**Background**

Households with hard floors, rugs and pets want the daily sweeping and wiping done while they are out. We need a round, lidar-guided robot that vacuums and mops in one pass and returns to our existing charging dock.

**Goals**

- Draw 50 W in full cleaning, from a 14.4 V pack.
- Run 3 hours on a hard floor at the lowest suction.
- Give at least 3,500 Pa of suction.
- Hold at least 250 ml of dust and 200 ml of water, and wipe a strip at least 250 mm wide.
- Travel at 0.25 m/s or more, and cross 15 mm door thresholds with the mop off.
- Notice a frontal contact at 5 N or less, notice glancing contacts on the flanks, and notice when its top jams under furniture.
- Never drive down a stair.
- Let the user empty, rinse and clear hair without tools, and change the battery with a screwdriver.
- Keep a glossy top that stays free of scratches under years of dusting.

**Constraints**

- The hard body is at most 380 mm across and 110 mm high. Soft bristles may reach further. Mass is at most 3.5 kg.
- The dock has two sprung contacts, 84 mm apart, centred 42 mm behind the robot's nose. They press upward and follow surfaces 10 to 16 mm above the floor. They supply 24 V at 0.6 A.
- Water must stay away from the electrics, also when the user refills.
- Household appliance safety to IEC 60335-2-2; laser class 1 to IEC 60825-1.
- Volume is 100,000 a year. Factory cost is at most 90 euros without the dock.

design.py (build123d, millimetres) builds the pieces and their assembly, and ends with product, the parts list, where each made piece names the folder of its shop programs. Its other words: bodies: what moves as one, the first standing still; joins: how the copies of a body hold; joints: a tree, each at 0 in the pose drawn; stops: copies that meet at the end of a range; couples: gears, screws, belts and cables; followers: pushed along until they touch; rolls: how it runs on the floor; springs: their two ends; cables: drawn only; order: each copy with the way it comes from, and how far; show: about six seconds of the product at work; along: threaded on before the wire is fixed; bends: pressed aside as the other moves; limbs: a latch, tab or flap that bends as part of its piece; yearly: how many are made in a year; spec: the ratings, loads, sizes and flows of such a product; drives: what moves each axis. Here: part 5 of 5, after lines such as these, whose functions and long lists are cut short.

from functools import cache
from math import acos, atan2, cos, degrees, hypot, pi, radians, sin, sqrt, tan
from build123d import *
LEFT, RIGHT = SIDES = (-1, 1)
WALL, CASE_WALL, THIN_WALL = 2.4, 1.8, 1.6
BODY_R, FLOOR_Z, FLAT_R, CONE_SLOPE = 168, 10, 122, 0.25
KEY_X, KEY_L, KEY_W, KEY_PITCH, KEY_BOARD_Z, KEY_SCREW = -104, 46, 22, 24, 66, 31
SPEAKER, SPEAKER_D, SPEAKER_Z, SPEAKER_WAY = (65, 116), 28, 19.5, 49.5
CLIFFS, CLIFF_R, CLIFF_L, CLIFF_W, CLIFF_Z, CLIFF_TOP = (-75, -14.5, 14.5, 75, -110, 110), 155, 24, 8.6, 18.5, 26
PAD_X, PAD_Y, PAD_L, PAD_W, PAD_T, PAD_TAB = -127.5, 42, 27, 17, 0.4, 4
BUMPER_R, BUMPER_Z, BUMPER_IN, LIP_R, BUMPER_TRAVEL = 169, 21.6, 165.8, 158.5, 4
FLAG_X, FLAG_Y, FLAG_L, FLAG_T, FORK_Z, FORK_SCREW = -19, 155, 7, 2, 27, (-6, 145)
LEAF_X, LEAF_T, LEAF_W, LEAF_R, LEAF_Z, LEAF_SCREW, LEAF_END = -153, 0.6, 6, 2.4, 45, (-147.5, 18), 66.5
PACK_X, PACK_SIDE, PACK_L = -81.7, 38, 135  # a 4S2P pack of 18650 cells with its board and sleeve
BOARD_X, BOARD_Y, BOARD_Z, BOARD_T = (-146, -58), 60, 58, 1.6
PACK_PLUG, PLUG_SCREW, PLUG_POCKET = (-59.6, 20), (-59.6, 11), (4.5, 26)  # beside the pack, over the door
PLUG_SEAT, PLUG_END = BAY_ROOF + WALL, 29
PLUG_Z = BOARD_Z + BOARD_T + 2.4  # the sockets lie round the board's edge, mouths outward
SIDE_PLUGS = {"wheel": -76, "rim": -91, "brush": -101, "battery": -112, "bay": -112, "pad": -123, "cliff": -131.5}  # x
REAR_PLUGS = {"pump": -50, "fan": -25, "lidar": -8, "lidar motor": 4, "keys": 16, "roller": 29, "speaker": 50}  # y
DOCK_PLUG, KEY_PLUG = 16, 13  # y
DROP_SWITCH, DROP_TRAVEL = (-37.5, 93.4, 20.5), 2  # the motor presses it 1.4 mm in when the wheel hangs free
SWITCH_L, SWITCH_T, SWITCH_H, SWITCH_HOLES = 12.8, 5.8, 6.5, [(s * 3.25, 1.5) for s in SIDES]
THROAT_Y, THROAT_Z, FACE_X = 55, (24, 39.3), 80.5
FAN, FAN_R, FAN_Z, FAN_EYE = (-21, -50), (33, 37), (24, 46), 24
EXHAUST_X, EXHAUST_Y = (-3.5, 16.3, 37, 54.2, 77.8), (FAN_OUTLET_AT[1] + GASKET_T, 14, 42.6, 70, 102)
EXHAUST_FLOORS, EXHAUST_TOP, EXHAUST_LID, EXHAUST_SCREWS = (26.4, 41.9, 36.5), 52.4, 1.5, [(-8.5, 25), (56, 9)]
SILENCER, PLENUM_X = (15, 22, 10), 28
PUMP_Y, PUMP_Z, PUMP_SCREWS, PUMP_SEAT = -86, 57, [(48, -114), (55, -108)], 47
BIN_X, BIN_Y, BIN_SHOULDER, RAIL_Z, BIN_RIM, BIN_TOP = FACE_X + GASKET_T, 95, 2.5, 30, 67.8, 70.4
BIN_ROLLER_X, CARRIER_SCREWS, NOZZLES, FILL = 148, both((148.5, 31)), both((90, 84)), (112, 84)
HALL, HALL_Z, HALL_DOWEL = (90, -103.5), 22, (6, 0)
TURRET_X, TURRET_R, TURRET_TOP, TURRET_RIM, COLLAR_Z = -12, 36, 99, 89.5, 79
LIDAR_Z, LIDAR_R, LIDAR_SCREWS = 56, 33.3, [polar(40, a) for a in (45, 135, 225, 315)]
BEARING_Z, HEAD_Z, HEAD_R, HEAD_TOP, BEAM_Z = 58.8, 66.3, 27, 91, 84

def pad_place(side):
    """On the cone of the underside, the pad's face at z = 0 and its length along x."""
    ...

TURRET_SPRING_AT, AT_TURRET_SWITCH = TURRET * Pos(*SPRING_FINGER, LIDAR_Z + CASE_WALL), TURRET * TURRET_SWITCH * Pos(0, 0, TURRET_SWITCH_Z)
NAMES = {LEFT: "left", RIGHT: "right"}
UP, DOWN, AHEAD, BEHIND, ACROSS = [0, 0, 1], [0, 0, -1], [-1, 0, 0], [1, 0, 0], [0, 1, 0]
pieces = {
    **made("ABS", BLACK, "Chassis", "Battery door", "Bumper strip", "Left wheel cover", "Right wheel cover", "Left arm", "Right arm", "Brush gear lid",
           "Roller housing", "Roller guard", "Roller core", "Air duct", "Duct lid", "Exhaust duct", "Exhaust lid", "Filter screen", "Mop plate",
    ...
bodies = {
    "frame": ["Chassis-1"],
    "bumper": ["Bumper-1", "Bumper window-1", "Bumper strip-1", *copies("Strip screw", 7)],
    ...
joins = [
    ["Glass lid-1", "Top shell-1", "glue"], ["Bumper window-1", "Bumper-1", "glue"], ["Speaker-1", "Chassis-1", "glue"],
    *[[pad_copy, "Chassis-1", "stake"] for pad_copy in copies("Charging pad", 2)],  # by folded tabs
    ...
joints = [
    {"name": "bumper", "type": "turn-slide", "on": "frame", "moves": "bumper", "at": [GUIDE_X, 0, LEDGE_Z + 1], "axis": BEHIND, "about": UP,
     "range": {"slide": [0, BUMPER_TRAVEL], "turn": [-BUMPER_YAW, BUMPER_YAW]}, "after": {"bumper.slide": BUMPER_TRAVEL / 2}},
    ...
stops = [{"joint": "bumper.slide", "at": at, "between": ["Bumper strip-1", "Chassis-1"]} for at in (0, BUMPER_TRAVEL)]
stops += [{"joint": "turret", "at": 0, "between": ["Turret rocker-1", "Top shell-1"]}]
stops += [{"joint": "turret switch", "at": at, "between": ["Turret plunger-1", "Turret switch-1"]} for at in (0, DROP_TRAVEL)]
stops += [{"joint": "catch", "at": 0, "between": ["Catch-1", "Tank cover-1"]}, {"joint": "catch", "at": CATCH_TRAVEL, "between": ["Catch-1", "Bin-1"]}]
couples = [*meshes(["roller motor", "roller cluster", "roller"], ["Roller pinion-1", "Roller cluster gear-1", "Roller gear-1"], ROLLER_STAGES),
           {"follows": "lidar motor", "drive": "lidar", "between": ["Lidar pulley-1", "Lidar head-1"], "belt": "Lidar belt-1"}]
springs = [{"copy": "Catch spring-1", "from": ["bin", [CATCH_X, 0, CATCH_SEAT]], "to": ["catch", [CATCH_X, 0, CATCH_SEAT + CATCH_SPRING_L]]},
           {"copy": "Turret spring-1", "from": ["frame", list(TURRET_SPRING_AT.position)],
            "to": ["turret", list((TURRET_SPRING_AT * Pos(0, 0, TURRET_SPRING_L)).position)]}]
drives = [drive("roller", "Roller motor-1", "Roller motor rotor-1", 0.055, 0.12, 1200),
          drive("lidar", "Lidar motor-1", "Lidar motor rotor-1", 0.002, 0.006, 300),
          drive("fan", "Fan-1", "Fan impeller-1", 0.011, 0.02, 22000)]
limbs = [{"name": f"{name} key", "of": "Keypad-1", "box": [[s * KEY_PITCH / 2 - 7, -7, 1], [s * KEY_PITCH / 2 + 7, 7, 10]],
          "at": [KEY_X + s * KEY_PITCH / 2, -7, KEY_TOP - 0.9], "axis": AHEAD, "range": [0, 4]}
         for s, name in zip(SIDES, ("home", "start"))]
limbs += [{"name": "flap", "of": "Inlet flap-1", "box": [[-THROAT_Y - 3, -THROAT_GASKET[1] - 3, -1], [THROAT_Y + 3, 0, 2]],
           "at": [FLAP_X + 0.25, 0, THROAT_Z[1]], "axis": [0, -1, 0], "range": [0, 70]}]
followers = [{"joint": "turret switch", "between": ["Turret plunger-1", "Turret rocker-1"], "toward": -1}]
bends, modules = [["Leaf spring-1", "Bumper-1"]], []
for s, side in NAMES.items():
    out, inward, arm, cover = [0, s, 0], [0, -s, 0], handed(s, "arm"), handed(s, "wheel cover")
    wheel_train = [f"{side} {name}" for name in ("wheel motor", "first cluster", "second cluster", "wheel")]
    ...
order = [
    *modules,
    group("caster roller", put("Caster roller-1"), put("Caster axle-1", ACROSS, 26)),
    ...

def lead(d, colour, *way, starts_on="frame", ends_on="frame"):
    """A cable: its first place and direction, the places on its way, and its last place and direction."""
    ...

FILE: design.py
def wires(cable, apart=ACROSS, more=("black",)):
    """The wires of a lead side by side: its own colour, then the way back. apart: how they lie at its last place; None: level throughout."""
    finishes, beside, stations = [cable["finish"], *[f"{colour} plastic" for colour in more]], Vector(*apart or UP), []
    for body, spot, way in cable["through"][::-1]:
        beside = (beside - Vector(*way) * beside.dot(Vector(*way)) if apart else Vector(*UP).cross(Vector(*way))).normalized()
        stations.insert(0, (body, Vector(*spot), beside * (cable["d"] + 0.1), way))
    return [{"d": cable["d"], "finish": finish, "through": [[body, [round(v, 2) for v in spot + pitch * (k - len(more) / 2)], way]
                                                            for body, spot, pitch, way in stations]}
            for k, finish in enumerate(finishes)]


def side_lead(side, d, colour, start, *between, plug, beside=0, **more):
    """Given for the right side; ends in a socket on that edge of the main board."""
    flip, x = lambda spot: (spot[0], side * spot[1], spot[2]), SIDE_PLUGS[plug] + beside
    return lead(d, colour, [flip(v) for v in start], *map(flip, between), ((x, side * (BOARD_Y - 2), PLUG_Z), (0, -side, 0)), **more)


def rear_lead(d, colour, *way, plug, beside=0):
    return lead(d, colour, *way, ((BOARD_X[1] - 2, REAR_PLUGS[plug] + beside, PLUG_Z), AHEAD))


# Rails on the main board
#   CELLS 14.4 V, 8 A slow fuse: from the pack (own protection board and thermistor), through the connector in its bay, 8.5 A "battery" plug
#   VBAT  CELLS through the main switch, a P-FET: the start key closes it and the STM32 holds it, or lets go on a long press or a low pack.
#         4.2 A in full cleaning, 6.7 A with every driver at its limit, none when off
#   DOCK  24 V, 0.6 A: from the two charging pads, "pad" plugs, past a TVS to the LT3652HV, which charges CELLS by itself at 0.83 A to 16.7 V
#   +5V   1.5 A: TPS5430 step-down from VBAT or DOCK, so the dock starts the robot even on a flat pack;  +3V3  0.6 A: AMS1117 from +5V
# Loads and inputs
#   wheel motors   VBAT, 0.25 A, limit 0.7 A: a DRV8870 each; their Hall encoders and the drop switches, +3V3, to the STM32: "wheel" plugs
#   brush motors   VBAT, 0.1 A, limit 0.28 A: a DRV8870 each, "brush" plugs, the left one crossed
#   roller motor   VBAT, 1 A, limit 2.2 A: DRV8870, 3 A "roller" plug; these five motors run either way, pulsed down to 12 V
#   fan            VBAT, 2.1 A, 3.8 A as it starts: its own driver, with speed command and tacho to the STM32, 8.5 A "fan" plug
#   air pump       +5V, 0.4 A, and lidar motor, +5V, 0.1 A: an AO3400 and a diode each, "pump" and "lidar motor" plugs
#   range finder   +5V, 0.25 A: a DRV8837 drives the base coil at 110 kHz, only while the robot maps; data comes back by light to the ESP32, "lidar" plug
#   cliff sensors (all six pulsed), bumper switches, wall sensor, dock receivers, turret switch and the Hall switches of bin and mop:
#                  +3V3, to the STM32, "cliff", "rim", dock, "lidar" and "bay" plugs. Without the bin nothing starts, without the mop no water runs
#   keys and their light, to the ESP32, "keys" plug; speaker: PAM8302, "speaker" plug
# The pack's 75 Wh last 1.4 h at the rated 50 W. The 3 h are on a hard floor at the lowest suction: fan 6 W, roller 6, wheels and brushes 6, the rest 5
# There is no stop button: a key, or either drop switch
PACK_WIRES = ("white", "black")  # thermistor and minus
PAD_TAG = (pad_place(RIGHT) * Pos(PAD_L / 2 - 1.4, 0, WALL + PAD_T + 0.1)).position
cables = [
    *wires(lead(1.7, "red", ((*PACK_PLUG, PLUG_END), DOWN), *[(PACK_PLUG[0], *spot) for spot in ((19.6, 18.5), (13, 13.6), (6.4, 18.5), (6, 28))],
                ((PACK_X + PACK_SIDE / 2, 7, 39), (-0.7, 0, 0.7))), BEHIND, PACK_WIRES),
    *wires(side_lead(RIGHT, 1.7, "red", ((PACK_PLUG[0] - 2.6, PACK_PLUG[1], PLUG_SEAT + 1.4), AHEAD), (-75, 24, 55.2), (-81, 38, 55.2), (-82, 58, 55.2),
                     (-86, 71, 56), (-97, 77, 58.5), (-108, 71, 61.5), plug="battery"), None, PACK_WIRES),
    side_lead(RIGHT, 1.5, "white", ((-42, 150, 46), AHEAD), (-56, 147.5, 48), (-66.5, 141.5, 53), (-71, 122, 65), (-80, 92, 66), (-88, 70, 63),
              plug="rim", beside=2.5),
    side_lead(LEFT, 1.5, "white", ((HALL[0] - 12, -HALL[1] - 1.5, HALL_Z + BOARD_T), (-0.3, 0, 1)), (68, 99, 33), (52, 91, 39), (20, 88, 46), (-8, 80, 57),
              (-36, 74, 66), (-70, 72, 68), (-96, 75, 68), (-108, 70, 64.5), plug="bay"),
    *wires(rear_lead(1.6, "red", ((FAN[0] - 10, FAN[1] + 13.7, 18), (-0.4, 1, 0)), (-36, -14, 19), (-40, -6, 34),
                     (-43, -15, 50), (-49, -22.5, 59), plug="fan")),
    *wires(rear_lead(1.3, "red", ((7.2, 46.5, 53), AHEAD), (-10, 46, 53), (-32, 42, 55), (-48, 33, 61), plug="roller")),
    *wires(rear_lead(1, "blue", ((38, PUMP_Y + 4, PUMP_Z), AHEAD), (8, -79, 60), (-24, -72, 62), (-46, -54, 62), plug="pump")),
    *wires(rear_lead(1, "yellow", ((SPEAKER[0], SPEAKER[1] - 6, SPEAKER_Z + 6), UP), (62, 113, 42), (52, 111, 56),
                     (SPEAKER_WAY, 102, 59.6), (SPEAKER_WAY, 92, 59.8), (44, 68, 64), (26, 54, 68), (-12, 51, 67), (-46, 50, 63), plug="speaker")),
    # The top shell's four leads hang in loops, so that it lifts 70 mm before they are unplugged
    *wires(rear_lead(1, "white", ((TURRET_X - 2, 0, LIDAR_Z), (-0.3, 0, -1)), (-19, 0, 40), (-24, 0, 22), (-34, 1, 16.5),
                     (-44, 0, 23), (-47, -5, 50), (-52, -8, 60), plug="lidar")),
    *wires(rear_lead(1, "red", ((17.4, 4, LIDAR_Z - 1), AHEAD), (4, 5, LIDAR_Z - 1), (-3, 6, LIDAR_Z - 1), (-11, 7, 52.5), (-18, 8, 42), (-25, 9, 24),
                     (-35, 9, 18), (-44, 8, 25), (-47, 5, 51), (-52, 4, 60), plug="lidar motor")),
    *wires(rear_lead(0.8, "yellow", ((AT_TURRET_SWITCH * Pos(SWITCH_L / 2, 0, 4)).position, (-0.75, 0.65, 0)), (-3, 36.5, 60), (-13, 39, 55), (-20, 32, 42),
                     (-22, 16, 27), (-32, 4, 22), (-42, -3, 28), (-46, -4, 50), (-52, -4.5, 60), plug="lidar", beside=3)),
    *wires(rear_lead(0.8, "white", ((KEY_X + KEY_SCREW + 2, KEY_PLUG, KEY_BOARD_Z + BOARD_T + 1.4), BEHIND), (-57, 15, 68.5), (-46, 20, 61), (-33, 22, 40),
                     (-31, 22, 23), (-40, 20, 17), (-48, 18, 25), (-49.5, 16, 53), (-53, 16, 60.5), plug="keys")),
    lead(1, "white", ((-151.5, 0, LEAF_Z + LEAF_T + 10), UP), (-153, 5, 61.5), (-151.5, 13, 62), ((BOARD_X[0] + 2, DOCK_PLUG, PLUG_Z), BEHIND)),
    *wires(lead(0.6, "yellow", ((TURRET_X + 8, 0, HEAD_Z + 2.4), UP), ((TURRET_X + 8, 0, 74), UP), starts_on="lidar", ends_on="lidar")),
]
for s, side in NAMES.items():
    cables += [
        *wires(side_lead(s, 1.1, "red", ((-42, 88.3, 55), (0.4, -1, -0.1)), (-38, 73.5, 50), (-48.5, 66.5, 48.5),
                         (-69, 81, 48.5), (-78, 76, 57), plug="wheel", beside=2,
                         starts_on=f"{side} arm"), BEHIND, ("black", "white")),  # the white one is the encoder's
        *wires(side_lead(s, 0.8, "yellow", ((DROP_SWITCH[0] - 6.4, DROP_SWITCH[1], DROP_SWITCH[2] + 2), AHEAD), (-58, 96, 27),
                         (-68, 100, 39), (-73, 98, 51), (-80, 76, 60), plug="wheel", beside=-5), BEHIND),
        *wires(side_lead(s, 1, "red", ((-98, 103, 55.5), (0, -0.3, 1)), (-99, 94, 64), (-101, 74, 64.5), plug="brush"), BEHIND),
        side_lead(s, 1.5, "white", ((-47, 147.5, CLIFF_TOP + 2.5), UP), (-55, 146.5, 41), (-66.5, 141.5, 49), (-72, 126, 59),
                  (-84, 100, 63), (-92, 72, 62.5), plug="rim", beside=-1.5),
        lead(1.2, "white", ((FORK_SCREW[0] - 3, s * (FORK_SCREW[1] + 1), FORK_Z + 2.5), AHEAD), (-16, s * 148.5, 32),
             (-26, s * 151.5, 35.5), ((-33, s * 151, CLIFF_TOP + 2.5), DOWN)),
        lead(1.2, "white", ((40.8, s * 150.1, CLIFF_TOP + 1.2), (-0.94, s * 0.34, 0)), (PLENUM_X, s * 148, 29.1), (14, s * 146.5, 30),
             ((FORK_SCREW[0] + 3, s * 148, FORK_Z + 2.5), AHEAD)),  # from the rear cliff sensor, by way of the bumper switch
        side_lead(s, 1.2, "white", ((-146, 44, CLIFF_TOP + 2.5), UP), (-142, 56, 46), (-137, 68, 57), (-132, 66.5, 61.5), plug="cliff"),
        side_lead(s, 1.4, "red" if s == RIGHT else "black", (tuple(PAD_TAG), UP), (-124, 62, 40), (-123, 70.5, 55), plug="pad"),
    ]

product = {
    "name": "Lidar robot vacuum and mop",
    "yearly": 100000,
    "pieces": pieces, "bodies": bodies, "joins": joins, "joints": joints, "stops": stops, "couples": couples,
    "springs": springs, "drives": drives, "cables": cables, "order": order,
    "followers": followers, "bends": bends, "limbs": limbs,
    "rolls": {"along": AHEAD, "wheels": [["left wheel", "Tyre-1"], ["right wheel", "Tyre-2"], ["caster roller", "Caster roller-1"]]},
    "show": [{"move": {"lidar": 360, "fan": 1440}, "seconds": 1},
             {"move": {"roll": 300, "left brush": -720, "right brush": 720, "roller": -1440, "lidar": 1440, "fan": 5760}, "seconds": 3, "steady": True},
             {"move": {"bumper.slide": BUMPER_TRAVEL, "lidar": 1620}, "seconds": 0.4},
             {"move": {"bumper.slide": 0, "roll": 200, "caster": 180, "left brush": -1080, "right brush": 1080, "roller": -2160, "lidar": 2160, "fan": 8640},
              "seconds": 1.6}],
    "spec": {"size": [340, 340, 100], "grams": 3000, "volts": 14.4, "watts": 50, "run_hours": 3,
             "flows": [{"of": "air", "in": [FACE_X - 10, 0, sum(THROAT_Z) / 2],
                        "out": [sum(EXHAUST_X[3:]) / 2, EXHAUST_Y[4] - 3, EXHAUST_TOP - 7], "open": {"flap": 60}},
                       {"of": "water", "in": [*FILL, BIN_RIM - 8], "out": [*NOZZLES[1], FLOOR_Z - 1]}]},
}
